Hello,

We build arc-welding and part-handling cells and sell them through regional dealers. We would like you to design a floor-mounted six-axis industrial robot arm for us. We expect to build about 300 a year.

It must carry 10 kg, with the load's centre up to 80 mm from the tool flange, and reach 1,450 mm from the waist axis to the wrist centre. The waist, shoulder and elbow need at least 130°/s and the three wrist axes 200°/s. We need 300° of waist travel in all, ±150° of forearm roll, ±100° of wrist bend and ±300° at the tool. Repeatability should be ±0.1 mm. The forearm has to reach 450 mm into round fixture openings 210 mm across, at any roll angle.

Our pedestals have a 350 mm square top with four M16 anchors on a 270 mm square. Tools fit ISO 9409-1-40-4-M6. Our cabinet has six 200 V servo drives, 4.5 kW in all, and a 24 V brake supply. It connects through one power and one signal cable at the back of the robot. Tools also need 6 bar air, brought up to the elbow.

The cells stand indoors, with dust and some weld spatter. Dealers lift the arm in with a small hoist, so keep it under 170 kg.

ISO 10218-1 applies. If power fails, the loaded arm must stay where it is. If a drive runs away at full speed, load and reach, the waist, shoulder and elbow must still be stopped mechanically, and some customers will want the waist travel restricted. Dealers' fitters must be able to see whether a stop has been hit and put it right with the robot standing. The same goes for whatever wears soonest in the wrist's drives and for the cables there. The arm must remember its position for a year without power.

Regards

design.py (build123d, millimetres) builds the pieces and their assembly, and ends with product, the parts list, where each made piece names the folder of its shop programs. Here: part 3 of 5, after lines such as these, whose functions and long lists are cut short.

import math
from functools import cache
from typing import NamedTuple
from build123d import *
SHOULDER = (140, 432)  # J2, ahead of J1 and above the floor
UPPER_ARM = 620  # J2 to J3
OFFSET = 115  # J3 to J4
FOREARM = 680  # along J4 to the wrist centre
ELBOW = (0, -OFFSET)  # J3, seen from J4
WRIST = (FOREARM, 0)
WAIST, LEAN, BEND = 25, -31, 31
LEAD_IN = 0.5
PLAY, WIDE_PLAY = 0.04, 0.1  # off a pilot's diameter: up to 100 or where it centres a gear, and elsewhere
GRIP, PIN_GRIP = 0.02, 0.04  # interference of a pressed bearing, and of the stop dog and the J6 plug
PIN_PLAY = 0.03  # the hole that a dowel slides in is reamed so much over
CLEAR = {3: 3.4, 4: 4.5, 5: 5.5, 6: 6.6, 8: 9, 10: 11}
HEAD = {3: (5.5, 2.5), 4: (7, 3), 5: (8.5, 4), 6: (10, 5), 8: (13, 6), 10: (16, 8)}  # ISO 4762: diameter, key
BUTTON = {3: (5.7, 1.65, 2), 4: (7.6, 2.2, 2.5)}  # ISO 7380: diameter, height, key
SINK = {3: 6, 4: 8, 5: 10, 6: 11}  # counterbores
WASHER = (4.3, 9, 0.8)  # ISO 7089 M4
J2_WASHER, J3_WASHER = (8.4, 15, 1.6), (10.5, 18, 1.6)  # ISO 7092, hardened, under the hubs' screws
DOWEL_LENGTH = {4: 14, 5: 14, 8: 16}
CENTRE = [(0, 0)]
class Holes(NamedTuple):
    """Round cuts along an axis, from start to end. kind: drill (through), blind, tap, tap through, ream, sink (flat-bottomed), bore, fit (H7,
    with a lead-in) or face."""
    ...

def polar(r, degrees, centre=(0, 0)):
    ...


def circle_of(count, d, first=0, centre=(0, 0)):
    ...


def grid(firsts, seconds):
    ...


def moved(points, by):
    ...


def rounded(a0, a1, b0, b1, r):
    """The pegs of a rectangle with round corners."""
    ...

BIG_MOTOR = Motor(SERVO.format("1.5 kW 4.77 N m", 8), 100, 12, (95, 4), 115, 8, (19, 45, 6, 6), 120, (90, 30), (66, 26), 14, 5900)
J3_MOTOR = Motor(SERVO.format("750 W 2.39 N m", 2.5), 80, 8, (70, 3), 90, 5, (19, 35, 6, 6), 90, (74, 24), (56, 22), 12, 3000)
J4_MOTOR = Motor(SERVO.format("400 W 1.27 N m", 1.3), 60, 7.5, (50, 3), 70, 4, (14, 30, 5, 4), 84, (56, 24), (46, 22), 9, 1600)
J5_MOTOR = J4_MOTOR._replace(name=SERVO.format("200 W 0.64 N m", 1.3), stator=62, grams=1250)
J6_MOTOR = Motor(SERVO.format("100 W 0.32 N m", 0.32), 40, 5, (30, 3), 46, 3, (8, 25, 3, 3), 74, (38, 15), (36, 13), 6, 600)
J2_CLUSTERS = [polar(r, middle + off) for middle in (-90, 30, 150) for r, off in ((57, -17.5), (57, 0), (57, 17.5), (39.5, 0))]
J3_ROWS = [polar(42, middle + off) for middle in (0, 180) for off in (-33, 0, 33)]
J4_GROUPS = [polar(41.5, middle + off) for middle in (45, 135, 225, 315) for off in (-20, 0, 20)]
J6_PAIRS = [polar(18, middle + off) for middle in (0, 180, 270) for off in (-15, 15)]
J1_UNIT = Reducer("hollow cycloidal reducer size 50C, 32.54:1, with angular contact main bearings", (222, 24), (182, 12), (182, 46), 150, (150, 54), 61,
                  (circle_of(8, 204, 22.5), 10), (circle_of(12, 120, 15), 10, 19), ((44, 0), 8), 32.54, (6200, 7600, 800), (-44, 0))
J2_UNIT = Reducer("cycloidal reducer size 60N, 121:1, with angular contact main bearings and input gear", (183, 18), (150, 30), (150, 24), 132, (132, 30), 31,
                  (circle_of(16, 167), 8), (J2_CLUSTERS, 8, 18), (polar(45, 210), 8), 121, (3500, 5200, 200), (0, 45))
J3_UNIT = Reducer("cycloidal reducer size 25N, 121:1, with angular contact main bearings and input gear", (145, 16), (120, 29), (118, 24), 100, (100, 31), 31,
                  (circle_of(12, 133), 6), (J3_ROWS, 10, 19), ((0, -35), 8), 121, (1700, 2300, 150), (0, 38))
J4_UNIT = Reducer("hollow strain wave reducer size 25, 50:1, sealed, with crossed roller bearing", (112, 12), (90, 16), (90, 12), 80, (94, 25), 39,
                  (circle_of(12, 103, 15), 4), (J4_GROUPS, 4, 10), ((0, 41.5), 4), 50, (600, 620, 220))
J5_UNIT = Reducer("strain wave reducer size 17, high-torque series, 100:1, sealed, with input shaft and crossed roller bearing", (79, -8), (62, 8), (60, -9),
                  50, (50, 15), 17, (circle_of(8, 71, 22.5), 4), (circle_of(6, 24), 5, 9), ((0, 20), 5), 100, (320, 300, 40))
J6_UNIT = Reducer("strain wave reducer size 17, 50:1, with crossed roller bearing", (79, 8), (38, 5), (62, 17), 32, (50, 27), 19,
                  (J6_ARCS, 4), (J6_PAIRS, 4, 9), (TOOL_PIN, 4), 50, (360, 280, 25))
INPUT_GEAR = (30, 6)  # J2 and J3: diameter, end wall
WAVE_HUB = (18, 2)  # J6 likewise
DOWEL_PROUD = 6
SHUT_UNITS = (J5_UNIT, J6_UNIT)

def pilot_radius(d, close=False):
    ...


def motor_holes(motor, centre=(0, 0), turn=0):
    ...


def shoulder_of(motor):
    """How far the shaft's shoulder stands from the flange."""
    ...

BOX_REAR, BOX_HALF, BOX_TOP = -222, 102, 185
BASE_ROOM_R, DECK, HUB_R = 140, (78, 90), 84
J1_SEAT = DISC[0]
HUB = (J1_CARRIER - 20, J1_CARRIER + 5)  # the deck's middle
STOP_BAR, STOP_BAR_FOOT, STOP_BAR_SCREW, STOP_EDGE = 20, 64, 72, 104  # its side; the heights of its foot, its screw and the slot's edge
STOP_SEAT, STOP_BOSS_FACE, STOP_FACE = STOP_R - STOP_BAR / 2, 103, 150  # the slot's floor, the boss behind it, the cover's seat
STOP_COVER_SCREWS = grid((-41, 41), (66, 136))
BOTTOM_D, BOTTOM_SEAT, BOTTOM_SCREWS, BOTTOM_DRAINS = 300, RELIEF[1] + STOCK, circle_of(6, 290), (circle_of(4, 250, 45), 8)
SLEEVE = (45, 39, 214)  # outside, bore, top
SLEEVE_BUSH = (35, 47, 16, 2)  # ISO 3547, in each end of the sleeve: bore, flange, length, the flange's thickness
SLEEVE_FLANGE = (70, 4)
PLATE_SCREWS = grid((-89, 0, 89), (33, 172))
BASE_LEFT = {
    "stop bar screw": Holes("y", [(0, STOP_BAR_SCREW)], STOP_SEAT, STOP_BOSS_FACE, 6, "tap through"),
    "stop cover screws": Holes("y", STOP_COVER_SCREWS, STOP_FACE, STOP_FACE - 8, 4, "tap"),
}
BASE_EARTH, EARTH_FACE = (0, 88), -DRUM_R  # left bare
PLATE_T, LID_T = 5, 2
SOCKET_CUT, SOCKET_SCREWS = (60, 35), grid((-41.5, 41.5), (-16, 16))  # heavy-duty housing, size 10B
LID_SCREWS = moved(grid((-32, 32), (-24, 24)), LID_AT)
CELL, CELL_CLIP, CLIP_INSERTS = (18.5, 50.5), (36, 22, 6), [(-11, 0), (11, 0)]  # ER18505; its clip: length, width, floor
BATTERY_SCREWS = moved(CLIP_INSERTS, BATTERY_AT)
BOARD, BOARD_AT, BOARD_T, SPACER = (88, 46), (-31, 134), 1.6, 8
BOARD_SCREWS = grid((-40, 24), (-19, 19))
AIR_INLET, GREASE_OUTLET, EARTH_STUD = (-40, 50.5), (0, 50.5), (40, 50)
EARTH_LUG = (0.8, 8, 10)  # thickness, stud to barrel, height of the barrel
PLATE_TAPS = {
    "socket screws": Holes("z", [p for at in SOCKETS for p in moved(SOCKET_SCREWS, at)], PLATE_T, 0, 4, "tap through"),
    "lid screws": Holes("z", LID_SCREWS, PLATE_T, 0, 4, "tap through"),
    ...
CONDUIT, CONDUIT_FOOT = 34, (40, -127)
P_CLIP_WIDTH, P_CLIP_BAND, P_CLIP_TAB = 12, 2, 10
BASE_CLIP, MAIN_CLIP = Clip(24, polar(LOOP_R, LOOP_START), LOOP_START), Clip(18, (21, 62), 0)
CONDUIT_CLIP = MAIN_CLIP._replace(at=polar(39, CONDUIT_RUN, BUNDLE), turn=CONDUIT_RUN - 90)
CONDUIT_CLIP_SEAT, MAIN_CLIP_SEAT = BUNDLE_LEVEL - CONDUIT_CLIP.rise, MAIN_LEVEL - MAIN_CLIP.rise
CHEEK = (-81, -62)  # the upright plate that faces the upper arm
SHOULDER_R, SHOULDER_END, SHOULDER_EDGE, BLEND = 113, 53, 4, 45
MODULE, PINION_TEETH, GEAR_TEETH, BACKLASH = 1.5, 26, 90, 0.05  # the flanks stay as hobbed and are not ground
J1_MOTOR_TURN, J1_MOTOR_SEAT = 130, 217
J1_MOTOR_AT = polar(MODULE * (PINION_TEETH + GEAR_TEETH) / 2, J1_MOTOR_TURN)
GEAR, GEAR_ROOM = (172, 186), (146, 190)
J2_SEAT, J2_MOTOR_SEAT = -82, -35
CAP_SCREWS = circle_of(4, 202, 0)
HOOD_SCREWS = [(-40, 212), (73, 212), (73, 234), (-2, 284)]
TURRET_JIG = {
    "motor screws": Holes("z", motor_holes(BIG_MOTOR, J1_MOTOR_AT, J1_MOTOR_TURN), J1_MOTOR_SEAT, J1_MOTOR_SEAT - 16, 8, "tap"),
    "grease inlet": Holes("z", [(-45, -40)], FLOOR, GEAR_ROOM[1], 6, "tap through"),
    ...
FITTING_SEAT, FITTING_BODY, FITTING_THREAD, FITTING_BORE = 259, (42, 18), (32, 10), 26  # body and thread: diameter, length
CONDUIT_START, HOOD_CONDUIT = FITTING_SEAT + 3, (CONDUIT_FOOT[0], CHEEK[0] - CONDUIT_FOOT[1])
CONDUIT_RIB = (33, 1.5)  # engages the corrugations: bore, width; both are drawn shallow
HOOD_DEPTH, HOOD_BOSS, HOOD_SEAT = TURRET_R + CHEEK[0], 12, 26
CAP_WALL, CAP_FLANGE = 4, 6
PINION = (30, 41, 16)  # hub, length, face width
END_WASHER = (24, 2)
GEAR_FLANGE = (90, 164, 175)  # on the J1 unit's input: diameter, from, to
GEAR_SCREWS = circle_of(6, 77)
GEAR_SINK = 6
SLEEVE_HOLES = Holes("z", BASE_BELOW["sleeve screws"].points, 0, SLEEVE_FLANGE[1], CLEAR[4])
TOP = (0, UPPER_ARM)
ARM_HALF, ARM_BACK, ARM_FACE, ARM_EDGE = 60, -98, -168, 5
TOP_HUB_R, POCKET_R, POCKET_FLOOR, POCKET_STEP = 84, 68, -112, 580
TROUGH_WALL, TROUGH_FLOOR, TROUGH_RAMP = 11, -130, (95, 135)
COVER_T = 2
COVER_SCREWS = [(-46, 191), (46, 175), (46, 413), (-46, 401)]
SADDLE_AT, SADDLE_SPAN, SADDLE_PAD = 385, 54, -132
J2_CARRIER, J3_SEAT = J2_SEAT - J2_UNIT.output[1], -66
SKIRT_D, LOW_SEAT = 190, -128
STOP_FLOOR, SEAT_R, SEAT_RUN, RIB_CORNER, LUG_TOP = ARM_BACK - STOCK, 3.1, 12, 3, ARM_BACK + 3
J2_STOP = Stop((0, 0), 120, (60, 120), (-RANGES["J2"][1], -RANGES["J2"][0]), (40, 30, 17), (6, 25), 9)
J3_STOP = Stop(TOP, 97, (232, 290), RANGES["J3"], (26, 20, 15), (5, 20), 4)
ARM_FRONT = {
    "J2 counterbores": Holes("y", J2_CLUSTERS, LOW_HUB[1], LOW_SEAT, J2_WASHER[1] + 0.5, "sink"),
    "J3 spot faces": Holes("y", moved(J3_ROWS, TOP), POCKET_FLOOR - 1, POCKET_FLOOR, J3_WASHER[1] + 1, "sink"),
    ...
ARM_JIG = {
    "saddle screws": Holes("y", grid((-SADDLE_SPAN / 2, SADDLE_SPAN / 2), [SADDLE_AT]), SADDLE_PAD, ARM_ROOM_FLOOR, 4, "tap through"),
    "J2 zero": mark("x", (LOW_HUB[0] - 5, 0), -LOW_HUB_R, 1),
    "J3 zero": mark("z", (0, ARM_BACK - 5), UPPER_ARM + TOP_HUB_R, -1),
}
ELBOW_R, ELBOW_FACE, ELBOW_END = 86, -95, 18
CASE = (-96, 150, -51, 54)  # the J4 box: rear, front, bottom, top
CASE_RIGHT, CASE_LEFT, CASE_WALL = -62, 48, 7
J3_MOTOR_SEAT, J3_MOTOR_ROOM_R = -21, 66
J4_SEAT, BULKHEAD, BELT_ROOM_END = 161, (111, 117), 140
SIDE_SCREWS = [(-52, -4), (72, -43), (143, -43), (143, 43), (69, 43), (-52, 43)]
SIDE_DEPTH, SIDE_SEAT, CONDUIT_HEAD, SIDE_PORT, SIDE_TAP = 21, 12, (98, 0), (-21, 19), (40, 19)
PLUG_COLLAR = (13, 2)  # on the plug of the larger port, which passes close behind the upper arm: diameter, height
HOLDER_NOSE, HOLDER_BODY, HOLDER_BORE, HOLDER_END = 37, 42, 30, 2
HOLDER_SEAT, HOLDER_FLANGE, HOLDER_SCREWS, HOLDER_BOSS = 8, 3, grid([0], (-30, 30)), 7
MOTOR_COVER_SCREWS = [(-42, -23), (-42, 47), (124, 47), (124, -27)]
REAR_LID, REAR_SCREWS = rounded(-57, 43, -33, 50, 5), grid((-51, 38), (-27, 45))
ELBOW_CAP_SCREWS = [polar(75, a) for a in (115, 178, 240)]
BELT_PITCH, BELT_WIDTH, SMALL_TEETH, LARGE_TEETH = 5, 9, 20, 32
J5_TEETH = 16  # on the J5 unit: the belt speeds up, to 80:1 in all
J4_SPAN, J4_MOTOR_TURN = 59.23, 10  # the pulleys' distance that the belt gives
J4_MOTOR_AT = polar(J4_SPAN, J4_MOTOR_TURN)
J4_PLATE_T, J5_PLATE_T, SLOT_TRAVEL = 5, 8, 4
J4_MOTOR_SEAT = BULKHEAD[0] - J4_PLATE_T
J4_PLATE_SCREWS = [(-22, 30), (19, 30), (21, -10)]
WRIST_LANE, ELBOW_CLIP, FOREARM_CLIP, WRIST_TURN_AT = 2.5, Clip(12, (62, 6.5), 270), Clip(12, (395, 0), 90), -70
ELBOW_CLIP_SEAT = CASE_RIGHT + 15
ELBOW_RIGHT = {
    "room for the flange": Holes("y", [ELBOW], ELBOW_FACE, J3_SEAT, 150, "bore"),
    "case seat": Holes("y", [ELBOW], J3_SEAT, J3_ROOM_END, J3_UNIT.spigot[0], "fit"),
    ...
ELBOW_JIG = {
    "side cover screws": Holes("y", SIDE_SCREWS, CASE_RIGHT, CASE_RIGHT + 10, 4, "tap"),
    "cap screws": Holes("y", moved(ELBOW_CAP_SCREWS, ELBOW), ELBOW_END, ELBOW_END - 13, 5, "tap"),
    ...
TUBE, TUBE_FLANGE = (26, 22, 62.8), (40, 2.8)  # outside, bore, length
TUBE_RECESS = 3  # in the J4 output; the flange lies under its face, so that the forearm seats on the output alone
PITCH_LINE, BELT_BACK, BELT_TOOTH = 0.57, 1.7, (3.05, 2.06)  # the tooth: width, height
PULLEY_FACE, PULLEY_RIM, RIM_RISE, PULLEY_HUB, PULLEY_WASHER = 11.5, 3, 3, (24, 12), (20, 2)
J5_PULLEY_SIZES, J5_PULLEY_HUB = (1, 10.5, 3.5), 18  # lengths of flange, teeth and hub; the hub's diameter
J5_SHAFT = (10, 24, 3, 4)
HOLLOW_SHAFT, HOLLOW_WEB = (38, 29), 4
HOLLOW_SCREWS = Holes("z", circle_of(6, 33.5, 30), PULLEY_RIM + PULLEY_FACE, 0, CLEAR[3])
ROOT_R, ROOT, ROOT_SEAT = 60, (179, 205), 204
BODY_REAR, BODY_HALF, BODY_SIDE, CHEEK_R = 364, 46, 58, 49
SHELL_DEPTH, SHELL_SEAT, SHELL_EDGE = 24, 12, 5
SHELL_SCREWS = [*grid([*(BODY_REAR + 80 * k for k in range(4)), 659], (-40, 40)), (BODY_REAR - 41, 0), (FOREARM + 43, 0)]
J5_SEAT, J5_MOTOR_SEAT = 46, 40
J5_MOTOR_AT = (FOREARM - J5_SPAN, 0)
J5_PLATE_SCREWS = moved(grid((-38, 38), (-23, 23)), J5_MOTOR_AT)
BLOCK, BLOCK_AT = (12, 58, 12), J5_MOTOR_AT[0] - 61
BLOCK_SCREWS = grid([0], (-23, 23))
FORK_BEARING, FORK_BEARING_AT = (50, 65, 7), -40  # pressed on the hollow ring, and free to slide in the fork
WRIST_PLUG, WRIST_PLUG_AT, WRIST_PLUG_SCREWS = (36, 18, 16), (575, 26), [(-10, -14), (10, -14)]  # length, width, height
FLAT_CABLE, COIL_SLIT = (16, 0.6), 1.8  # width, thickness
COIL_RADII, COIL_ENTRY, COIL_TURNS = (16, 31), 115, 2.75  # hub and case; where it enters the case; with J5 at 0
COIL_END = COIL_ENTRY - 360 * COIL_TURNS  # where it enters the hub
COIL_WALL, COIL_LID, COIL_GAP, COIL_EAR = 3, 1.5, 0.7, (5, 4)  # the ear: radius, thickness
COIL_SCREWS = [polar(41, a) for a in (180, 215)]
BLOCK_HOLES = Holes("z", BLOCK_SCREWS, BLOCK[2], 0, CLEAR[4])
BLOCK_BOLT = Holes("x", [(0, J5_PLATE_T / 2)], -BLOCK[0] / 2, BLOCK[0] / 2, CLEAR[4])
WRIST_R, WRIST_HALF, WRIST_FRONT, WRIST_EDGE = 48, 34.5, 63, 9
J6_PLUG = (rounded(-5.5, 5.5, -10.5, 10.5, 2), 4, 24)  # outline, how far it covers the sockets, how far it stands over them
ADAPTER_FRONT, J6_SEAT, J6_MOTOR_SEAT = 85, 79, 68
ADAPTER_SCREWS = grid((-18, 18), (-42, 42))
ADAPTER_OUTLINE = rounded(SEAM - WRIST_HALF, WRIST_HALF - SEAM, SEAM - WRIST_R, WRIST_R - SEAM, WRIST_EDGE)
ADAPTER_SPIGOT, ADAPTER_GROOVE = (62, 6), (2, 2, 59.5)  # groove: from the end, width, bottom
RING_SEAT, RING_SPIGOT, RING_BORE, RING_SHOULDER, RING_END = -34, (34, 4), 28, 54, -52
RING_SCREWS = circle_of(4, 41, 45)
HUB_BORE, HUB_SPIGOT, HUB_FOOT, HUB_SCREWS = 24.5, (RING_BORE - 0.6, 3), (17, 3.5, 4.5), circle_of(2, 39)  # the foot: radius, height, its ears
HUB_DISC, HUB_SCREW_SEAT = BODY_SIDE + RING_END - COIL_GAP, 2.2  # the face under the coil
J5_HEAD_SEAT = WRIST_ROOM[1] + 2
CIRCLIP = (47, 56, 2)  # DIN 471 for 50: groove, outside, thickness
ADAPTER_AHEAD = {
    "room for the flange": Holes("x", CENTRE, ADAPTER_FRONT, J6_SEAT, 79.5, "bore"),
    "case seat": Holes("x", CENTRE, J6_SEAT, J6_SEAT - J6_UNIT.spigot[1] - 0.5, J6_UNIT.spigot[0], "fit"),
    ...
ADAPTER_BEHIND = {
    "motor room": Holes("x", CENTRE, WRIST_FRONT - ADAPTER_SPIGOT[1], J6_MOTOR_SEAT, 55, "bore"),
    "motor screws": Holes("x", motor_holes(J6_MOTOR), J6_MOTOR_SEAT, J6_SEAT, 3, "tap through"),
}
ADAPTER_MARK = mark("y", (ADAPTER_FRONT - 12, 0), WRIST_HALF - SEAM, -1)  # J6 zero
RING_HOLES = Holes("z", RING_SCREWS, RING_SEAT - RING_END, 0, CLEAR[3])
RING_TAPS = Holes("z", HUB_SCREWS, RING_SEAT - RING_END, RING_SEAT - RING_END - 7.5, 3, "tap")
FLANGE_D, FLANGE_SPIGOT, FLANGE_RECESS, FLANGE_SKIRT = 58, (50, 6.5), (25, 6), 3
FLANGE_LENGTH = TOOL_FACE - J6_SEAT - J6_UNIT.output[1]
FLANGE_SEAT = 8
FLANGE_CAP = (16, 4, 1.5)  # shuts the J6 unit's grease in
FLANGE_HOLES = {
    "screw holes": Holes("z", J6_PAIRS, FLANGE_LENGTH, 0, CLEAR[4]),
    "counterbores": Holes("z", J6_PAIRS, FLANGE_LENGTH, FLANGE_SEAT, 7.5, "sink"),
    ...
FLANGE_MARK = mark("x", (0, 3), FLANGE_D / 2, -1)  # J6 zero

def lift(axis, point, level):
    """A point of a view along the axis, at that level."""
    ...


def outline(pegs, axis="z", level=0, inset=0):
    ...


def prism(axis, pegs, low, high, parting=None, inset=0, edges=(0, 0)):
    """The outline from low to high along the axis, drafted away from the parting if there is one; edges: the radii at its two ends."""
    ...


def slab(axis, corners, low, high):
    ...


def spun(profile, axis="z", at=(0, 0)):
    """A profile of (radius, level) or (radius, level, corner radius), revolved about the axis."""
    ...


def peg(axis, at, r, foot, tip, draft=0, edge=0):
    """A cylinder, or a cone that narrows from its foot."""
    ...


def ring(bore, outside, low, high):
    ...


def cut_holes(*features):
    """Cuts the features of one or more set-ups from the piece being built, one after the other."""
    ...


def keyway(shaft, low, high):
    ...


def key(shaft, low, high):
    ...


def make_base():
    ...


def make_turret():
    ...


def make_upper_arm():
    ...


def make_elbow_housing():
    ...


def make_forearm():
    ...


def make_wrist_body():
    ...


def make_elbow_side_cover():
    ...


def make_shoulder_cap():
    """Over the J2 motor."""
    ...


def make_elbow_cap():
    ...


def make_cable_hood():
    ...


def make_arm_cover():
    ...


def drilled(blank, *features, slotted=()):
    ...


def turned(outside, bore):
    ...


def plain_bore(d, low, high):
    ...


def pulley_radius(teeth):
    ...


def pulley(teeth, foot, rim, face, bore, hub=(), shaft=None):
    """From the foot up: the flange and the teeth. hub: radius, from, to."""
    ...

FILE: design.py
def hollow_ring_profile():
    (spigot, depth), seat, length, r = RING_SPIGOT, RING_SEAT - FORK_BEARING_AT, RING_SEAT - RING_END, (FORK_BEARING[0] + GRIP) / 2
    pilot = (spigot - WIDE_PLAY) / 2  # the bearing centres the ring before its screws are tightened
    return ([(pilot - LEAD_IN, -depth), (pilot, LEAD_IN - depth), (pilot, 0), (RING_SHOULDER / 2, 0), (RING_SHOULDER / 2, seat), (r, seat),
             (r, length - LEAD_IN), (r - LEAD_IN, length)],
            plain_bore(RING_BORE, -depth, length))


CIRCLIP_AT = RING_SEAT - FORK_BEARING_AT + FORK_BEARING[2]


@cache
def make_hollow_ring():
    with BuildPart() as hollow:
        add(turned(*hollow_ring_profile()))
        add(ring(CIRCLIP[0], CIRCLIP[1], CIRCLIP_AT, CIRCLIP_AT + CIRCLIP[2] + 0.15), mode=Mode.SUBTRACT)
        cut_holes(RING_HOLES, RING_TAPS)
    return hollow.part


def tool_flange_profile():
    r, top, pilot, seat, recess = FLANGE_D / 2, FLANGE_LENGTH, (FLANGE_SPIGOT[0] - PLAY / 2) / 2, J6_UNIT.output[0] / 2, FLANGE_RECESS[0] / 2
    step, floor = top - FLANGE_SPIGOT[1], top - FLANGE_RECESS[1]
    return ([(r - 1, -FLANGE_SKIRT), (r, 1 - FLANGE_SKIRT), (r, step - 1), (r - 1, step), (pilot, step), (pilot, top - LEAD_IN), (pilot - LEAD_IN, top)],
            [(seat + LEAD_IN, -FLANGE_SKIRT), (seat, LEAD_IN - FLANGE_SKIRT), (seat, 0), (FLANGE_CAP[0] / 2, 0), (FLANGE_CAP[0] / 2, floor),
             (recess, floor), (recess, top - LEAD_IN), (recess + LEAD_IN, top)])


@cache
def make_tool_flange():
    return drilled(turned(*tool_flange_profile()), FLANGE_HOLES, FLANGE_MARK)


@cache
def make_adapter():
    (spigot, depth), (start, width, bottom) = ADAPTER_SPIGOT, ADAPTER_GROOVE
    r, end = (spigot - PLAY) / 2, WRIST_FRONT - depth
    with BuildPart() as adapter:
        add(prism("x", ADAPTER_OUTLINE, WRIST_FRONT, ADAPTER_FRONT))
        add(spun([(0, end), (r - LEAD_IN, end), (r, end + LEAD_IN), (r, end + start), (bottom / 2, end + start), (bottom / 2, end + start + width),
                  (r, end + start + width), (r, WRIST_FRONT), (0, WRIST_FRONT)], "x"))
        cut_holes(ADAPTER_AHEAD, ADAPTER_BEHIND, ADAPTER_MARK)
    return adapter.part


@cache
def make_tension_block():
    with BuildPart() as block:
        Box(*BLOCK, align=(Align.CENTER, Align.CENTER, Align.MIN))
        cut_holes(BLOCK_HOLES, BLOCK_BOLT)
    return block.part


# ---------------------------------------------------------------- Printed pieces

COIL_HEIGHT = FLAT_CABLE[0] + 1  # from the cheek to the lid
COIL_LAP = (COIL_RADII[0] + COIL_SLIT / 2 + 0.1) / 2  # the radius on which the cables go through the hub's wall to its axis


@cache
def make_coil_hub():
    """z = 0 lies on the end of the hollow ring."""
    (core, wall), (spigot, depth), (foot, height, ear), bore = COIL_RADII, HUB_SPIGOT, HUB_FOOT, HUB_BORE / 2
    top = HUB_DISC + COIL_HEIGHT
    with BuildPart() as hub:
        add(turned([(spigot / 2 - LEAD_IN, -depth), (spigot / 2, LEAD_IN - depth), (spigot / 2, 0), (foot, 0), (foot, height), (wall + 1, height),
                    (wall + 1, HUB_DISC), (core, HUB_DISC), (core, top)], [(bore, -depth), (bore, top)]))
        add([peg("z", at, ear, 0, height) for at in HUB_SCREWS])
        with BuildSketch(Plane.XY.offset(HUB_DISC)):
            with Locations(Pos(*polar(COIL_LAP, COIL_END)) * Rot(0, 0, COIL_END)):
                Circle(COIL_LAP + COIL_SLIT / 2)
                Circle(COIL_LAP - COIL_SLIT / 2, mode=Mode.SUBTRACT)
                Rectangle(2 * core, core, rotation=15, align=(Align.CENTER, Align.MAX), mode=Mode.INTERSECT)
        extrude(amount=COIL_HEIGHT, mode=Mode.SUBTRACT)
        cut_holes(Holes("z", HUB_SCREWS, HUB_DISC, 0, CLEAR[3] + 0.2), Holes("z", HUB_SCREWS, HUB_DISC, HUB_SCREW_SEAT, SINK[3] + 0.2, "sink"))
    return hub.part


@cache
def make_coil_case():
    """z = 0 lies on the fork's cheek."""
    wall, (ear, thickness) = COIL_RADII[1], COIL_EAR
    with BuildPart() as case:
        add(peg("z", (0, 0), wall + COIL_WALL, 0, COIL_HEIGHT + COIL_LID, edge=1))
        add([prism("z", [(*at, ear), (0.7 * at[0], 0.7 * at[1], ear)], 0, thickness) for at in COIL_SCREWS])
        add(peg("z", (0, 0), wall, 0, COIL_HEIGHT), mode=Mode.SUBTRACT)
        with BuildSketch():
            with Locations(Rot(0, 0, COIL_ENTRY) * Pos(wall + 0.1, 0)):
                Rectangle(COIL_SLIT, wall, align=(Align.MAX, Align.MIN))
        extrude(amount=COIL_HEIGHT, mode=Mode.SUBTRACT)
        cut_holes(Holes("z", COIL_SCREWS, thickness, 0, CLEAR[4]))
    return case.part


# ---------------------------------------------------------------- Bought pieces: a motor's shaft and a reducer's output point along +z

def hexagon(across, low, high):
    return slab("z", circle_of(6, across / math.cos(math.radians(30))), low, high)


@cache
def make_screw(size, length):
    """ISO 4762."""
    head, across = HEAD[size]
    with BuildPart() as screw:
        add(spun([(0, -length), (size / 2 - 0.4, -length), (size / 2, 0.4 - length), (size / 2, 0), (head / 2, 0), (head / 2, 0.9 * size),
                  (head / 2 - 0.1 * size, size), (0, size)]))
        add(hexagon(across, 0.45 * size, size), mode=Mode.SUBTRACT)
    return screw.part


@cache
def make_button_screw(size, length):
    """ISO 7380."""
    head, height, across = BUTTON[size]
    with BuildPart() as screw:
        add(spun([(0, -length), (size / 2 - 0.4, -length), (size / 2, 0.4 - length), (size / 2, 0), (head / 2, 0), (head / 2, 0.1 * size),
                  (0.42 * head, 0.55 * height), (0.22 * head, height), (0, height)]))
        add(hexagon(across, 0.35 * height, height), mode=Mode.SUBTRACT)
    return screw.part


@cache
def make_plug(size):
    """ISO 4026, as long as it is thick."""
    with BuildPart() as plug:
        add(spun([(0, -size), (size / 2 - 0.6, -size), (size / 2, 0.6 - size), (size / 2, 0), (0, 0)]))
        add(hexagon(size / 2, -0.4 * size, 0), mode=Mode.SUBTRACT)
    return plug.part


@cache
def make_collar_plug(size):
    collar, height = PLUG_COLLAR
    with BuildPart() as plug:
        add([make_plug(size), peg("z", (0, 0), collar / 2, 0, height)])
        add(hexagon(size / 2, 0, height), mode=Mode.SUBTRACT)
    return plug.part


@cache
def make_nut():
    """ISO 4032 M5."""
    with BuildPart() as nut:
        add(hexagon(8, 0, 4.7))
        Hole(2.5)
    return nut.part


@cache
def make_dowel(d, length):
    end = d / 10
    return turned([(d / 2 - end, 0), (d / 2, end), (d / 2, length - end), (d / 2 - end, length)], [(0, 0), (0, length)])


@cache
def make_ring(bore, outside, thickness):
    return turned([(outside / 2, 0), (outside / 2, thickness)], [(bore / 2, 0), (bore / 2, thickness)])


@cache
def make_circlip():
    with BuildPart() as clip:
        add(ring(CIRCLIP[0], CIRCLIP[1], 0, CIRCLIP[2]))
        add(slab("z", [(0, -2), (40, -2), (40, 2), (0, 2)], 0, CIRCLIP[2]), mode=Mode.SUBTRACT)
    return clip.part


@cache
def make_o_ring(bore, cord):
    with BuildPart() as seal:
        Torus((bore + cord) / 2, cord / 2)
    return seal.part


@cache
def make_lip_seal(shaft, outside, width):
    r, big = shaft / 2, outside / 2
    return turned([(big, 0), (big, width), (big - 1.5, width), (big - 1.5, 1.5), (r + 3, 1.5), (r + 2.5, width - 1), (r + 0.6, width - 1)],
                  [(r + 1, 0), (r, width - 2)])


@cache
def make_bearing_ring(bore, outside, width, inner):
    middle, ball = (bore + outside) / 4, (outside - bore) / 7
    with BuildPart() as race:
        add(ring(bore, 2 * middle - 1.2 * ball, 0, width) if inner else ring(2 * middle + 1.2 * ball, outside, 0, width))
        with Locations((0, 0, width / 2)):
            if inner:
                with PolarLocations(middle, 18):
                    Sphere(ball - 0.03)
            else:
                Torus(middle, ball, mode=Mode.SUBTRACT)
    return race.part


@cache
def make_cup(d, length, wall):
    return turned([(d / 2, 0), (d / 2, length)], [(d / 2 - wall, 0), (d / 2 - wall, length - 1), (0, length - 1), (0, length)])


@cache
def make_limiter(stop):
    bore, outside, length = stop.limiter
    r = outside / 2
    return turned([(r - LEAD_IN, 0), (r, LEAD_IN), (r, length)], plain_bore(bore, 0, length))


@cache
def make_sleeve_bush():
    """z = 0 lies under its flange."""
    (bore, flange, length, t), r = SLEEVE_BUSH, SLEEVE[1] / 2 + 0.05
    return turned([(r - LEAD_IN, t - length), (r, t - length + LEAD_IN), (r, 0), (flange / 2, 0), (flange / 2, t)], plain_bore(bore, t - length, t))


@cache
def make_p_clip(bore):
    """Its screw lies on +x."""
    middle, reach, half = (0, bore / 2 + P_CLIP_BAND), bore / 2 + P_CLIP_TAB, P_CLIP_WIDTH / 2
    with BuildPart() as clip:
        add(peg("y", middle, middle[1] - 0.1, -half, half))
        add(prism("z", rounded(0, reach + half, -half, half, 2), 0, P_CLIP_BAND))
        cut_holes(Holes("y", [middle], -half, half, bore - 0.2), Holes("z", [(reach, 0)], P_CLIP_BAND, 0, CLEAR[5]))
    return clip.part


@cache
def make_wrist_plug():
    """A socket with a foot, and its plug."""
    length, width, height = WRIST_PLUG
    with BuildPart() as plug:
        add(prism("x", rounded(-width / 2, width / 2, 0, height, 2), -length / 2, length / 2))
        add(prism("z", rounded(-15, 15, -19, 0, 3), 0, 3))
        cut_holes(Holes("z", WRIST_PLUG_SCREWS, 3, 0, CLEAR[4]))
    return plug.part


@cache
def make_j6_plug():
    """z = 0 lies on the motor's two sockets, which its shroud grips; its latch is left out"""
    (pegs, depth, height), side = J6_PLUG, 0.2 * J6_MOTOR.side - PIN_GRIP
    with BuildPart() as plug:
        add(prism("z", pegs, -depth, height))
        with Locations(*((0, motor_socket(J6_MOTOR, k)[1]) for k in (-1, 1))):
            Box(side, side, depth, align=(Align.CENTER, Align.CENTER, Align.MAX), mode=Mode.SUBTRACT)
    return plug.part


def rotor_drum(motor):
    """Radius, from, to."""
    return 0.28 * motor.side, -motor.stator + 10, -motor.flange - 10


def motor_socket(motor, side):
    """The middle of the power (-1) or encoder (1) socket's top."""
    return motor.side / 2 + motor.socket, side * 0.12 * motor.side, -motor.stator + 0.1 * motor.side + 2


@cache
def make_stator(motor):
    half, (r, low, high), journal = motor.side / 2, rotor_drum(motor), motor.shaft[0] / 2 + 2.55
    with BuildPart() as stator:
        for reach, depth in ((motor.circle / 2 + motor.screw, motor.flange), (motor.circle / 2 - HEAD[motor.screw][0] / 2 - 1, motor.stator)):
            with BuildSketch():
                Rectangle(motor.side, motor.side)
                Rectangle(2 * reach, 2 * reach, rotation=45, mode=Mode.INTERSECT)
            extrude(amount=-depth)
        add(peg("z", (0, 0), pilot_radius(motor.pilot[0]), 0, motor.pilot[1]))
        with Locations(*((half - 1, *motor_socket(motor, side)[1:]) for side in (-1, 1))):
            Box(motor.socket + 1, 0.2 * motor.side, 0.2 * motor.side, align=(Align.MIN, Align.CENTER, Align.CENTER))
        add(spun([(0, 10), (journal, 10), (journal, high + 0.2), (r + 0.5, high + 0.2), (r + 0.5, low - 0.2), (journal, low - 0.2),
                  (journal, -motor.stator), (0, -motor.stator)]), mode=Mode.SUBTRACT)
        cut_holes(Holes("z", motor_holes(motor), 0, -motor.flange, CLEAR[motor.screw]))
    return stator.part


@cache
def make_rotor(motor):
    """Shaft with its key, magnets, brake disc and code disc."""
    (d, length, _, thread), (r, low, high), journal = motor.shaft, rotor_drum(motor), motor.shaft[0] / 2 + 2.5
    brake, code, end = -motor.stator - motor.brake[1] / 2, -motor.stator - motor.brake[1] - motor.encoder[1] / 2, (d - PLAY / 2) / 2
    with BuildPart() as rotor:
        add(spun([(0, length), (end - 0.4, length), (end, length - 0.4), (end, shoulder_of(motor)), (journal, shoulder_of(motor)), (journal, high),
                  (r, high), (r, low), (journal, low),
                  (journal, brake + 1.5), (0.4 * motor.brake[0], brake + 1.5), (0.4 * motor.brake[0], brake - 1.5), (3, brake - 1.5), (3, code + 0.5),
                  (0.35 * motor.encoder[0], code + 0.5),
                  (0.35 * motor.encoder[0], code - 0.5), (0, code - 0.5)]))
        add(key(motor.shaft, shoulder_of(motor) + 3, length - 2))
        cut_holes(Holes("z", CENTRE, length, length - 3 * thread, thread, "tap"))
    return rotor.part


@cache
def make_brake(motor):
    (d, length), top, journal = motor.brake, -motor.stator, motor.shaft[0] / 2 + 3
    disc = top - length / 2
    return turned([(d / 2, top - length), (d / 2, top)],
                  [(3.5, top - length), (3.5, disc - 1.8), (0.4 * d + 0.5, disc - 1.8), (0.4 * d + 0.5, disc + 1.8), (journal, disc + 1.8), (journal, top)])


@cache
def make_encoder(motor):
    (d, length), top = motor.encoder, -motor.stator - motor.brake[1]
    return turned([(d / 2 - 2, top - length), (d / 2, top - length + 2), (d / 2, top), (d / 2 - 2, top)],
                  [(0, top - length), (0, top - length + 3), (d / 2 - 2, top - length + 3)])


def unit_span(unit):
    """Where the case begins and ends along z."""
    spigot = -math.copysign(unit.spigot[1], unit.flange[1])
    return min(spigot, unit.nose[1]), max(spigot, unit.nose[1])


def o_ring_of(unit):
    """Bore, cord and level of the O-ring on a cycloidal unit's spigot."""
    return unit.spigot[0] - 3, 2, -6


def dowel_floor(unit):
    return unit.output[1] + DOWEL_PROUD - DOWEL_LENGTH[unit.dowel[1]]


def make_case(unit):
    (flange, t), (low, high), hub, pilot = unit.flange, unit_span(unit), unit.hub / 2 + 0.1, pilot_radius(unit.spigot[0], unit in (J2_UNIT, J3_UNIT))
    end = -math.copysign(unit.spigot[1], t)
    with BuildPart() as case:
        add(spun([(0, end), (pilot - LEAD_IN, end), (pilot, end + math.copysign(LEAD_IN, t)), (pilot, 0), (flange / 2, 0), (flange / 2, t), (0, t)]))
        add(peg("z", (0, 0), unit.nose[0] / 2, 0, unit.nose[1]))
        add(peg("z", (0, 0), hub, low + 2, high + 1), mode=Mode.SUBTRACT)
        add(peg("z", (0, 0), hub - 4 if unit.bore > 30 else unit.bore / 2 + 0.5, low - 1, high), mode=Mode.SUBTRACT)
        add(peg("z", (0, 0), hub + 2, t / 2 - 2.1, t / 2 + 2.1), mode=Mode.SUBTRACT)
        if "cycloidal" in unit.name:
            bore, _, level = o_ring_of(unit)
            add(ring(bore, flange, level - 1.35, level + 1.35), mode=Mode.SUBTRACT)
        cut_holes(Holes("z", unit.case_screws[0], 0, t, CLEAR[unit.case_screws[1]]))
    return case.part


def make_output(unit):
    (face, top), (low, high), t, (places, size, depth) = unit.output, unit_span(unit), unit.flange[1], unit.output_screws
    with BuildPart() as output:
        add(peg("z", (0, 0), pilot_radius(unit.hub), low + 2.5, top - 1))
        add(spun([(0, high + 0.5), (pilot_radius(face), high + 0.5), (pilot_radius(face), top - LEAD_IN), (face / 2 - LEAD_IN, top), (0, top)]))
        add(peg("z", (0, 0), unit.hub / 2 + 1.9, t / 2 - 2, t / 2 + 2))
        add(peg("z", (0, 0), unit.bore / 2, low, top if "cycloidal" in unit.name else top - 7), mode=Mode.SUBTRACT)
        if unit in (J1_UNIT, J4_UNIT, J5_UNIT):
            add(peg("z", (0, 0), unit.bore / 2 + 2, t / 2 - 2.1, t / 2 + 2.1), mode=Mode.SUBTRACT)
        if unit is J4_UNIT:
            cut_holes(Holes("z", CENTRE, top, 0, TUBE[0] + 0.1), Holes("z", CENTRE, top, top - TUBE_RECESS, TUBE_FLANGE[0] + 0.2, "bore"))
        if unit is J6_UNIT:
            cut_holes(Holes("z", CENTRE, top, 0, 8))
        if unit.port:
            cut_holes(Holes("z", [unit.port], top, low, 10))
        cut_holes(Holes("z", [unit.dowel[0]], top, dowel_floor(unit), unit.dowel[1] + PIN_PLAY * (unit in SHUT_UNITS), "sink"))
        cut_holes(Holes("z", places, top, top - depth, size, "sink"))
    return output.part


def input_collar(unit):
    return peg("z", (0, 0), unit.bore / 2 + 1.9, unit.flange[1] / 2 - 2, unit.flange[1] / 2 + 2)


J1_FLANGE_TAPS = Holes("z", GEAR_SCREWS, J1_SEAT - GEAR_FLANGE[2], J1_SEAT - GEAR_FLANGE[1], 5, "tap through")
J4_INPUT_END, J5_INPUT_SHOULDER = -32, -10
J4_INPUT_TAPS = Holes("z", HOLLOW_SCREWS.points, J4_INPUT_END, J4_INPUT_END + 8, 3, "sink")
J5_INPUT_TAP = Holes("z", CENTRE, -J5_SHAFT[1], 12 - J5_SHAFT[1], 4, "sink")


@cache
def make_j1_input():
    with BuildPart() as shaft:
        add([peg("z", (0, 0), J1_UNIT.bore / 2 - 0.05, J1_FLANGE_TAPS.end, 30), input_collar(J1_UNIT),
             peg("z", (0, 0), (GEAR_FLANGE[0] - PLAY) / 2, J1_FLANGE_TAPS.start, J1_FLANGE_TAPS.end)])
        Hole(SLEEVE[0] / 2 + 1.5)
        cut_holes(J1_FLANGE_TAPS)
    return shaft.part


@cache
def make_keyed_input(motor, d, wall, collar=()):
    """An input gear or wave generator, in its motor's frame."""
    low, end = shoulder_of(motor), motor.shaft[1] + 0.5
    with BuildPart() as hub:
        add(peg("z", (0, 0), d / 2, low, end + wall))
        if collar:
            r, top = collar[0] / 2, low + collar[1]
            add(spun([(0, low), (r, low), (r, top - 1.5), (r - 0.8, top), (0, top)]))
        add([peg("z", (0, 0), motor.shaft[0] / 2, low, end), peg("z", (0, 0), CLEAR[motor.shaft[3]] / 2, low, end + wall)], mode=Mode.SUBTRACT)
        add(keyway(motor.shaft, low, end), mode=Mode.SUBTRACT)
    return hub.part


@cache
def make_j4_input():
    with BuildPart() as shaft:
        add([peg("z", (0, 0), (HOLLOW_SHAFT[0] - PLAY) / 2, J4_INPUT_END, 17), peg("z", (0, 0), J4_UNIT.bore / 2 - 0.05, -10, 17), input_collar(J4_UNIT)])
        Hole(HOLLOW_SHAFT[1] / 2)
        cut_holes(J4_INPUT_TAPS)
    return shaft.part


@cache
def make_j5_input():
    with BuildPart() as shaft:
        add([peg("z", (0, 0), (J5_SHAFT[0] - PLAY / 2) / 2, -J5_SHAFT[1], 0), peg("z", (0, 0), J5_UNIT.bore / 2 - 0.05, J5_INPUT_SHOULDER, 6),
             input_collar(J5_UNIT)])
        add(key(J5_SHAFT, 1 - J5_SHAFT[1], J5_INPUT_SHOULDER - 1))
        cut_holes(J5_INPUT_TAP)
    return shaft.part


@cache
def make_motor_pulley():
    hub = PULLEY_HUB[1]
    return pulley(SMALL_TEETH, hub, PULLEY_RIM, PULLEY_FACE, plain_bore(J4_MOTOR.shaft[0], 0, hub + PULLEY_RIM + PULLEY_FACE), (PULLEY_HUB[0] / 2, 0, hub),
                  J4_MOTOR.shaft)


@cache
def make_j5_pulley():
    (rim, face, _), length = J5_PULLEY_SIZES, sum(J5_PULLEY_SIZES)
    return pulley(J5_TEETH, 0, rim, face, plain_bore(J5_SHAFT[0], 0, length), (J5_PULLEY_HUB / 2, rim + face, length), J5_SHAFT)


@cache
def make_belt(teeth, span, length):
    """From a pulley of so many teeth at the origin to the motor's on +x."""
    pegs = [(0, 0, pulley_radius(teeth)), (span, 0, pulley_radius(SMALL_TEETH))]
    line, count = outline(pegs, inset=-PITCH_LINE), length // BELT_PITCH
    first = line.param_at_point((-pegs[0][2] - PITCH_LINE, 0, 0))
    shares = [(first + k / count) % 1 for k in range(count)]
    with BuildPart() as belt:
        with BuildSketch():
            add(Face(outline(pegs, inset=-BELT_BACK)))
            add(Face(outline(pegs)), mode=Mode.SUBTRACT)
            with Locations(*(line @ s + Vector(0, 0, 1).cross(line % s) * (PITCH_LINE + BELT_TOOTH[1] - BELT_TOOTH[0] / 2) for s in shares)):
                Circle(BELT_TOOTH[0] / 2)
        extrude(amount=BELT_WIDTH)
    return belt.part


@cache
def make_saddle():
    r, t = CONDUIT / 2, 1.5
    middle = SADDLE_PAD - TROUGH_FLOOR + r - 0.8  # it pinches the conduit on to the trough's floor
    with BuildPart() as saddle:
        add(prism("y", [(0, -r, r + t + 0.3), (0, middle, r + t + 0.3)], -7, 7) & slab("z", [(-40, -9), (40, -9), (40, 9), (-40, 9)], 0, 60))
        add(prism("z", rounded(-SADDLE_SPAN / 2 - 6, SADDLE_SPAN / 2 + 6, -7, 7, 2), 0, t))
        add(prism("y", [(0, -r, r + 0.3), (0, middle, r + 0.3)], -8, 8), mode=Mode.SUBTRACT)
        cut_holes(Holes("z", grid((-SADDLE_SPAN / 2, SADDLE_SPAN / 2), [0]), t, 0, CLEAR[4]))
    return saddle.part


def conduit_socket(floor, top):
    """A bore for the conduit's end, with two ribs and a lead-in."""
    r, (bore, width) = CONDUIT / 2 + 0.2, CONDUIT_RIB
    ribs = [corner for z in (floor + 4, floor + 8) for corner in ((r, z), (bore / 2, z), (bore / 2, z + width / 2), (r, z + width))]
    return [(r, floor), *ribs, (r, top - LEAD_IN), (r + LEAD_IN, top)]


@cache
def make_conduit_fitting():
    """z = 0 lies on its seat. Its flats and the catch of its locking ring are left off"""
    (body, height), (thread, length), bore, floor = FITTING_BODY, FITTING_THREAD, FITTING_BORE / 2, CONDUIT_START - FITTING_SEAT
    return turned([(thread / 2 - 1, -length), (thread / 2, 1 - length), (thread / 2, 0), (body / 2, 0), (body / 2, height - 2), (body / 2 - 2, height)],
                  [(bore + 1, -length), (bore, 1 - length), (bore, floor), *conduit_socket(floor, height)])


@cache
def make_conduit_holder():
    """In the side cover's frame, about the conduit. Its two halves are drawn as one"""
    nose, body, bore, wall = HOLDER_NOSE / 2 - 0.1, HOLDER_BODY / 2, HOLDER_BORE / 2, SIDE_DEPTH - CAP_WALL - 1
    with BuildPart() as holder:
        add(prism("z", [(*HOLDER_SCREWS[0], 6), (0, 0, body - 1), (*HOLDER_SCREWS[1], 6), (0, 0, body - 1)], HOLDER_SEAT - HOLDER_FLANGE, HOLDER_SEAT))
        add(spun([(0, HOLDER_END), (body, HOLDER_END), (body, wall), (nose, wall), (nose, SIDE_DEPTH), (0, SIDE_DEPTH)]))
        add(spun([(0, HOLDER_END), (bore + 1, HOLDER_END), (bore, HOLDER_END + 1), (bore, HOLDER_END + 2), *conduit_socket(HOLDER_END + 2, SIDE_DEPTH),
                  (0, SIDE_DEPTH)]), mode=Mode.SUBTRACT)
        cut_holes(Holes("z", HOLDER_SCREWS, HOLDER_SEAT, HOLDER_SEAT - HOLDER_FLANGE, CLEAR[4]))
    return holder.part

@cache
def make_socket():
    """A bulkhead housing of size 10B with its insert and lever."""
    # Its contacts are drawn as 24 equal pins
    with BuildPart() as socket:
        add(prism("z", rounded(-46.5, 46.5, -21.5, 21.5, 4), 0, 4))
        add(prism("z", rounded(-36.5, 36.5, -21.5, 21.5, 4), 4, 29))
        add(prism("z", rounded(-32, 32, -17, 17, 2), 20, 29), mode=Mode.SUBTRACT)
        add(prism("z", rounded(-29, 29, -16.5, 16.5, 3), -20, 1))
        with Locations((0, 0, 19)):
            with GridLocations(9, 8, 6, 4):
                Cylinder(1.2, 8, align=(Align.CENTER, Align.CENTER, Align.MIN))
        add([prism("x", [(0, 16, 6), (0, 28, 4)], side * 36, side * 39.5) for side in (-1, 1)])
        cut_holes(Holes("z", SOCKET_SCREWS, 4, 0, CLEAR[4]))
    return socket.part


@cache
def make_cell():
    return make_ring(0, *CELL)


@cache
def make_cell_clip():
    (length, width, floor), r = CELL_CLIP, CELL[0] / 2
    with BuildPart() as clip:
        Box(length, width, floor + r + 4, align=(Align.CENTER, Align.CENTER, Align.MIN))
        cut_holes(Holes("x", [(0, floor + r)], -length / 2, length / 2, CELL[0]), Holes("z", CLIP_INSERTS, 0, floor - 1, 4, "sink"))
    return clip.part


@cache
def make_earth_lug():
    t, reach, height = EARTH_LUG
    with BuildPart() as lug:
        add([prism("z", [(0, 0, 5), (0, reach, 3)], 0, t), peg("z", (0, reach), 2.5, 0, height)])
        Hole(2.65)
    return lug.part


@cache
def make_spacer():
    with BuildPart() as spacer:
        add([hexagon(5.5, 0, SPACER), peg("z", (0, 0), 1.5, 0, -PLATE_T)])
        cut_holes(Holes("z", CENTRE, SPACER, SPACER - 6, 3, "sink"))
    return spacer.part


@cache
def make_tube_fitting():
    """A port outside, a barb inside."""
    with BuildPart() as fitting:
        add([hexagon(12, 0, 3), spun([(0, -12), (2.1, -12), (2.5, -9), (2.2, -9), (2.2, -6), (4, -6), (4, 0), (0, 0)])])
        cut_holes(Holes("z", CENTRE, 3, -12, 3), Holes("z", CENTRE, 3, -3, 5, "sink"))
    return fitting.part


@cache
def make_tube_elbow():
    with BuildPart() as elbow:
        add([peg("z", (0, 0), 3, 0, -6), peg("z", (0, 0), 4.5, 0, 10), peg("x", (0, 6), 2.3, 0, -14)])
        add([peg("z", (0, 0), 1.6, 8, -6), peg("x", (0, 6), 1.4, 0, -14)], mode=Mode.SUBTRACT)
    return elbow.part


# ---------------------------------------------------------------- Where everything stands

BASE = Rot(0, 0, -WAIST)
TURRET = Pos()
ARM = Pos(SHOULDER[0], 0, SHOULDER[1]) * Rot(0, LEAN, 0)
FORE = ARM * Pos(0, 0, UPPER_ARM + OFFSET)
HAND = FORE * Pos(FOREARM, 0, 0) * Rot(0, BEND, 0)


def facing(frame, axis, level, way=1, at=(0, 0), turn=0):
    """A place in the frame whose z points that way along the axis."""
    return frame * Plane(lift(axis, at, level), lift(axis, (1, 0), 0), lift(axis, (0, 0), way)).location * Rot(0, 0, turn)


def up(height):
    return Pos(0, 0, height)


J1_CASE = facing(TURRET, "z", J1_SEAT, -1, turn=-J1_MOTOR_TURN)
J1_OUTPUT = facing(BASE, "z", J1_SEAT, -1)
J1_GEAR = facing(TURRET, "z", GEAR[0], turn=J1_MOTOR_TURN)
J1_STATOR = facing(TURRET, "z", J1_MOTOR_SEAT, -1, J1_MOTOR_AT, 90 - J1_MOTOR_TURN)
J1_ROTOR = facing(TURRET, "z", J1_MOTOR_SEAT, -1, J1_MOTOR_AT, -J1_MOTOR_TURN - 180 / PINION_TEETH)
J2_CASE, J2_OUTPUT = facing(TURRET, "y", J2_SEAT, -1, SHOULDER), facing(ARM, "y", J2_SEAT, -1)
J2_STATOR = facing(TURRET, "y", J2_MOTOR_SEAT, -1, SHOULDER, 180)
J3_CASE = facing(FORE, "y", J3_SEAT, -1, ELBOW)
J3_STATOR = facing(FORE, "y", J3_MOTOR_SEAT, -1, ELBOW, 90)
J4_CASE, J4_INPUT = facing(FORE, "x", J4_SEAT), facing(FORE, "x", J4_SEAT, turn=J4_MOTOR_TURN)
J4_PULLEY = J4_INPUT * up(J4_INPUT_END - HOLLOW_WEB + PULLEY_RIM + PULLEY_FACE) * Rot(180, 0, 0)
J4_STATOR, J4_ROTOR = (facing(FORE, "x", J4_MOTOR_SEAT, 1, J4_MOTOR_AT, turn) for turn in (180, J4_MOTOR_TURN))
J5_CASE, J5_OUT = facing(FORE, "y", J5_SEAT, -1, WRIST), facing(HAND, "y", J5_SEAT, -1)
J5_PULLEY = J5_CASE * up(J5_INPUT_SHOULDER - sum(J5_PULLEY_SIZES))
J5_STATOR = facing(FORE, "y", J5_MOTOR_SEAT, 1, J5_MOTOR_AT, 180)
J6_CASE, J6_STATOR = facing(HAND, "x", J6_SEAT), facing(HAND, "x", J6_MOTOR_SEAT, turn=180)
RING = facing(HAND, "y", RING_SEAT, -1)
PANEL = facing(BASE, "x", BOX_REAR - PLATE_T)
PULLEY_TOP = shoulder_of(J4_MOTOR) + PULLEY_HUB[1] + PULLEY_RIM + PULLEY_FACE  # from its motor's flange
BELT_EDGE = PULLEY_TOP - (PULLEY_FACE + BELT_WIDTH) / 2
# Each block's x points at its lug
J2_BLOCKS, J3_BLOCKS = ([facing(ARM, "y", STOP_FLOOR, 1, stop.point(k, 0, 0), 90 + 180 * k - stop.turns[k]) for k in (0, 1)]
                        for stop in (J2_STOP, J3_STOP))
J2_SLEEVES, J3_SLEEVES = ([place * Pos(-stop.back, 0, 0) for place in blocks] for stop, blocks in ((J2_STOP, J2_BLOCKS), (J3_STOP, J3_BLOCKS)))
COIL_HUB, COIL_CASE = RING * up(RING_SEAT - RING_END), facing(FORE, "y", -BODY_SIDE, -1, WRIST)
HOLDER = facing(FORE, "y", CASE_RIGHT, -1, CONDUIT_HEAD)
WRIST_PLUG_PLACE = facing(FORE, "y", -BODY_SIDE, -1, WRIST_PLUG_AT)
BASE_LUG = facing(BASE, "x", EARTH_FACE, -1, BASE_EARTH, 180)


def row(frame, points, level, way=1, axis="z"):
    return [facing(frame, axis, level, way, at) for at in points]


def case_row(frame, unit):
    return row(frame, unit.case_screws[0], unit.flange[1], math.copysign(1, unit.flange[1]))


def clip_place(frame, axis, level, way, clip):
    return frame * Plane(lift(axis, clip.at, level), lift(axis, polar(1, clip.turn), 0), lift(axis, (0, 0), way)).location


def clip_screw(place, clip):
    return row(place, [(clip.bore / 2 + P_CLIP_TAB, 0)], P_CLIP_BAND)


def motor_row(frame, motor):
    return row(frame, motor_holes(motor), -motor.flange, -1)


def input_screw(frame, motor, wall):
    return row(frame, CENTRE, motor.shaft[1] + 0.5 + wall)


def dowel(frame, unit):
    at, d = unit.dowel
    foot = unit.output[1] - DOWEL_PROUD if unit in SHUT_UNITS else dowel_floor(unit)
    return facing(frame, "z", foot, 1, at) * make_dowel(d, DOWEL_LENGTH[d])


BASE_CLIP_PLACE = clip_place(BASE, "z", DECK[0], -1, BASE_CLIP)
CONDUIT_CLIP_PLACE, MAIN_CLIP_PLACE = clip_place(TURRET, "z", CONDUIT_CLIP_SEAT, 1, CONDUIT_CLIP), clip_place(TURRET, "z", MAIN_CLIP_SEAT, 1, MAIN_CLIP)
ELBOW_CLIP_PLACE, FOREARM_CLIP_PLACE = clip_place(FORE, "y", ELBOW_CLIP_SEAT, 1, ELBOW_CLIP), clip_place(FORE, "y", FOREARM_CLIP.rise, -1, FOREARM_CLIP)
J2_WASHERS, J3_WASHERS = row(ARM, J2_CLUSTERS, LOW_SEAT, -1, "y"), row(ARM, moved(J3_ROWS, TOP), POCKET_FLOOR, -1, "y")
J4_WASHERS, J5_WASHERS = row(FORE, J4_PLATE_SCREWS, J4_MOTOR_SEAT, -1, "x"), row(FORE, J5_PLATE_SCREWS, J5_MOTOR_SEAT + J5_PLATE_T, 1, "y")

# Socket screws: body, size, length, places
BUTTON_HEADS = ("Stop cover screw", "Bottom plate screw", "Thread-locked J4 pulley screw")  # the others have cap heads
SCREWS = {
    "J1 carrier screw": ("base", 10, 35, row(BASE, J1_UNIT.output_screws[0], HUB[0], -1)),
    "Sleeve screw": ("base", 4, 12, row(BASE, SLEEVE_HOLES.points, HUB[0] - SLEEVE_FLANGE[1], -1)),
    "Base clip screw": ("base", 5, 12, clip_screw(BASE_CLIP_PLACE, BASE_CLIP)),
    "Stop bar screw": ("base", 6, 30, row(BASE, BASE_LEFT["stop bar screw"].points, STOP_SEAT + STOP_BAR, 1, "y")),
    "Stop cover screw": ("base", 4, 8, row(BASE, STOP_COVER_SCREWS, STOP_FACE + LID_T, 1, "y")),
    "Bottom plate screw": ("base", 4, 8, row(BASE, BOTTOM_SCREWS, BOTTOM_SEAT - LID_T, -1)),
    "Connector plate screw": ("base", 5, 12, row(PANEL, PLATE_SCREWS, 0, -1)),
    "Socket screw": ("base", 4, 8, row(PANEL, PLATE_TAPS["socket screws"].points, -4, -1)),
    "Battery lid screw": ("base", 4, 6, row(PANEL, LID_SCREWS, -LID_T, -1)),
    "Cell clip screw": ("base", 4, 6, row(PANEL, BATTERY_SCREWS, -LID_T, -1)),
    "Board screw": ("base", 3, 6, row(PANEL, moved(BOARD_SCREWS, BOARD_AT), PLATE_T + SPACER + BOARD_T)),
    "Earth screw": ("base", 5, 16, row(PANEL, [EARTH_STUD], PLATE_T + EARTH_LUG[0])),
    "Base earth screw": ("base", 5, 10, [BASE_LUG * up(EARTH_LUG[0])]),
    "J1 case screw": ("turret", 10, 45, case_row(J1_CASE, J1_UNIT)),
    "J1 motor screw": ("turret", 8, 25, motor_row(J1_STATOR, BIG_MOTOR)),
    "J2 case screw": ("turret", 8, 35, case_row(J2_CASE, J2_UNIT)),
    "J2 motor screw": ("turret", 8, 20, motor_row(J2_STATOR, BIG_MOTOR)),
    "Shoulder cap screw": ("turret", 5, 16, row(TURRET, moved(CAP_SCREWS, SHOULDER), SHOULDER_END + CAP_FLANGE, 1, "y")),
    "Hood screw": ("turret", 4, 35, row(TURRET, HOOD_SCREWS, CHEEK[0] - HOOD_SEAT, -1, "y")),
    "Turret clip screw": ("turret", 5, 12, clip_screw(CONDUIT_CLIP_PLACE, CONDUIT_CLIP) + clip_screw(MAIN_CLIP_PLACE, MAIN_CLIP)),
    "Thread-locked centre gear screw": ("J1 gear", 5, 16, row(J1_GEAR, GEAR_SCREWS, GEAR[1] - GEAR[0] - GEAR_SINK)),
    "Thread-locked pinion screw": ("J1 rotor", 6, 20, [J1_ROTOR * up(shoulder_of(BIG_MOTOR) + PINION[1] + END_WASHER[1])]),
    "Thread-locked J2 input screw": ("J2 rotor", 6, 20, input_screw(J2_STATOR, BIG_MOTOR, INPUT_GEAR[1])),
    "J2 hub screw": ("upper arm", 8, 30, [place * up(J2_WASHER[2]) for place in J2_WASHERS]),
    "J3 hub screw": ("upper arm", 10, 30, [place * up(J3_WASHER[2]) for place in J3_WASHERS]),
    "Thread-locked J2 stop screw": ("upper arm", *J2_STOP.screw, [place * up(J2_STOP.limiter[2]) for place in J2_SLEEVES]),
    "Thread-locked J3 stop screw": ("upper arm", *J3_STOP.screw, [place * up(J3_STOP.limiter[2]) for place in J3_SLEEVES]),
    "Arm cover screw": ("upper arm", 4, 12, row(ARM, COVER_SCREWS, ARM_FACE - COVER_T, -1, "y")),
    "Saddle screw": ("upper arm", 4, 10, row(ARM, ARM_JIG["saddle screws"].points, SADDLE_PAD - 1.5, -1, "y")),
    "J3 case screw": ("elbow", 6, 30, case_row(J3_CASE, J3_UNIT)),
    "J3 motor screw": ("elbow", 5, 16, motor_row(J3_STATOR, J3_MOTOR)),
    "Elbow cap screw": ("elbow", 5, 16, row(FORE, moved(ELBOW_CAP_SCREWS, ELBOW), ELBOW_END + CAP_FLANGE, 1, "y")),
    "J4 case screw": ("elbow", 4, 20, case_row(J4_CASE, J4_UNIT)),
    "J4 motor screw": ("elbow", 4, 12, motor_row(J4_STATOR, J4_MOTOR)),
    "J4 plate screw": ("elbow", 4, 12, [place * up(WASHER[2]) for place in J4_WASHERS]),
    "Elbow clip screw": ("elbow", 5, 12, clip_screw(ELBOW_CLIP_PLACE, ELBOW_CLIP)),
    "Side cover screw": ("elbow", 4, 20, row(FORE, SIDE_SCREWS, CASE_RIGHT - SIDE_SEAT, -1, "y")),
    "Holder screw": ("elbow", 4, 10, row(HOLDER, HOLDER_SCREWS, HOLDER_SEAT - HOLDER_FLANGE, -1)),
    "Motor cover screw": ("elbow", 4, 16, row(FORE, MOTOR_COVER_SCREWS, CASE_LEFT + CAP_FLANGE, 1, "y")),
    "Rear lid screw": ("elbow", 4, 10, row(FORE, REAR_SCREWS, CASE[0] - LID_T, -1, "x")),
    "Thread-locked J3 input screw": ("J3 rotor", 6, 20, input_screw(J3_STATOR, J3_MOTOR, INPUT_GEAR[1])),
    "Thread-locked J4 pulley screw": ("J4 input", 3, 10, row(J4_INPUT, HOLLOW_SCREWS.points, J4_INPUT_END - HOLLOW_WEB, -1)),
    "Root screw": ("forearm", 4, 25, row(FORE, J4_GROUPS, ROOT_SEAT, 1, "x")),
    "J5 case screw": ("forearm", 4, 16, case_row(J5_CASE, J5_UNIT)),
    "J5 motor screw": ("forearm", 4, 12, motor_row(J5_STATOR, J5_MOTOR)),
    "J5 plate screw": ("forearm", 4, 16, [place * up(WASHER[2]) for place in J5_WASHERS]),
    "Block screw": ("forearm", 4, 20, row(FORE, moved(BLOCK_SCREWS, (BLOCK_AT, 0)), J5_MOTOR_SEAT + BLOCK[2], 1, "y")),
    "Thread-locked tension screw": ("forearm", 4, 30, row(FORE, [(J5_MOTOR_SEAT + J5_PLATE_T / 2, 0)], BLOCK_AT - BLOCK[0] / 2, -1, "x")),
    "Forearm clip screw": ("forearm", 5, 12, clip_screw(FOREARM_CLIP_PLACE, FOREARM_CLIP)),
    "Wrist plug screw": ("forearm", 4, 12, row(WRIST_PLUG_PLACE, WRIST_PLUG_SCREWS, 3)),
    "Coil case screw": ("forearm", 4, 12, row(COIL_CASE, COIL_SCREWS, COIL_EAR[1])),
    "Right cover screw": ("forearm", 4, 20, row(FORE, SHELL_SCREWS, -BODY_SIDE - SHELL_SEAT, -1, "y")),
    "Left cover screw": ("forearm", 4, 20, row(FORE, SHELL_SCREWS, BODY_SIDE + SHELL_SEAT, 1, "y")),
    "Thread-locked J5 output screw": ("wrist", 5, 12, row(HAND, J5_UNIT.output_screws[0], J5_HEAD_SEAT, -1, "y")),
    "Ring screw": ("wrist", 3, 25, row(RING, RING_SCREWS, RING_SEAT - RING_END)),
    "Coil hub screw": ("wrist", 3, 8, row(COIL_HUB, HUB_SCREWS, HUB_SCREW_SEAT)),
    "Adapter screw": ("wrist", 4, 25, row(HAND, ADAPTER_SCREWS, ADAPTER_AHEAD["counterbores"].end, 1, "x")),
    "J6 motor screw": ("wrist", 3, 12, motor_row(J6_STATOR, J6_MOTOR)),
    "J6 case screw": ("wrist", 4, 16, case_row(J6_CASE, J6_UNIT)),
    "Thread-locked J6 input screw": ("J6 rotor", 3, 10, input_screw(J6_STATOR, J6_MOTOR, WAVE_HUB[1])),
    "Flange screw": ("flange", 4, 16, row(J6_CASE, J6_PAIRS, J6_UNIT.output[1] + FLANGE_SEAT)),
}
# Grease plugs, and the plugs of spare holes: body, frame, hole
PLUGS = [("turret", TURRET, TURRET_JIG["grease inlet"]), ("turret", TURRET, TURRET_JIG["grease way"]), ("upper arm", ARM, ARM_FRONT["J2 grease outlet"]),
         ("upper arm", ARM, ARM_FRONT["J3 grease outlet"]), ("elbow", FORE, ELBOW_JIG["grease inlet"]), ("elbow", FORE, ELBOW_RIGHT["spare hole for a stop"])]
PULLEY_ENDS = [J4_ROTOR * up(PULLEY_TOP), J5_STATOR * up(PULLEY_TOP), J5_PULLEY * Rot(180, 0, 0)]


def screws(name):
    _, size, length, places = SCREWS[name]
    return [place * (make_button_screw if name in BUTTON_HEADS else make_screw)(size, length) for place in places]


def mouth(frame, hole):
    return facing(frame, hole.axis, hole.start, math.copysign(1, hole.start - hole.end), hole.points[0])


def o_ring(frame, unit):
    bore, cord, level = o_ring_of(unit)
    return frame * up(level) * make_o_ring(bore, cord)


if __name__ == "__main__":
    assembly = Compound(children=[
        BASE * make_base(),  # Base-1
        TURRET * make_turret(),  # Turret-1
        ARM * make_upper_arm(),  # Upper arm-1
        FORE * make_elbow_housing(),  # Elbow housing-1
        FORE * make_forearm(),  # Forearm-1
        HAND * make_wrist_body(),  # Wrist body-1
        HAND * make_adapter(),  # J6 adapter-1
        J6_CASE * up(J6_UNIT.output[1]) * make_tool_flange(),  # Tool flange-1
        facing(TURRET, "y", CHEEK[0], -1) * make_cable_hood(),  # Cable hood-1
        facing(TURRET, "y", SHOULDER_END, 1, SHOULDER) * make_shoulder_cap(),  # Shoulder cap-1
        facing(ARM, "y", ARM_FACE, -1) * make_arm_cover(),  # Arm cover-1
        facing(FORE, "y", ELBOW_END, 1, ELBOW) * make_elbow_cap(),  # Elbow cap-1
        facing(FORE, "y", CASE_RIGHT, -1) * make_elbow_side_cover(),  # Elbow side cover-1
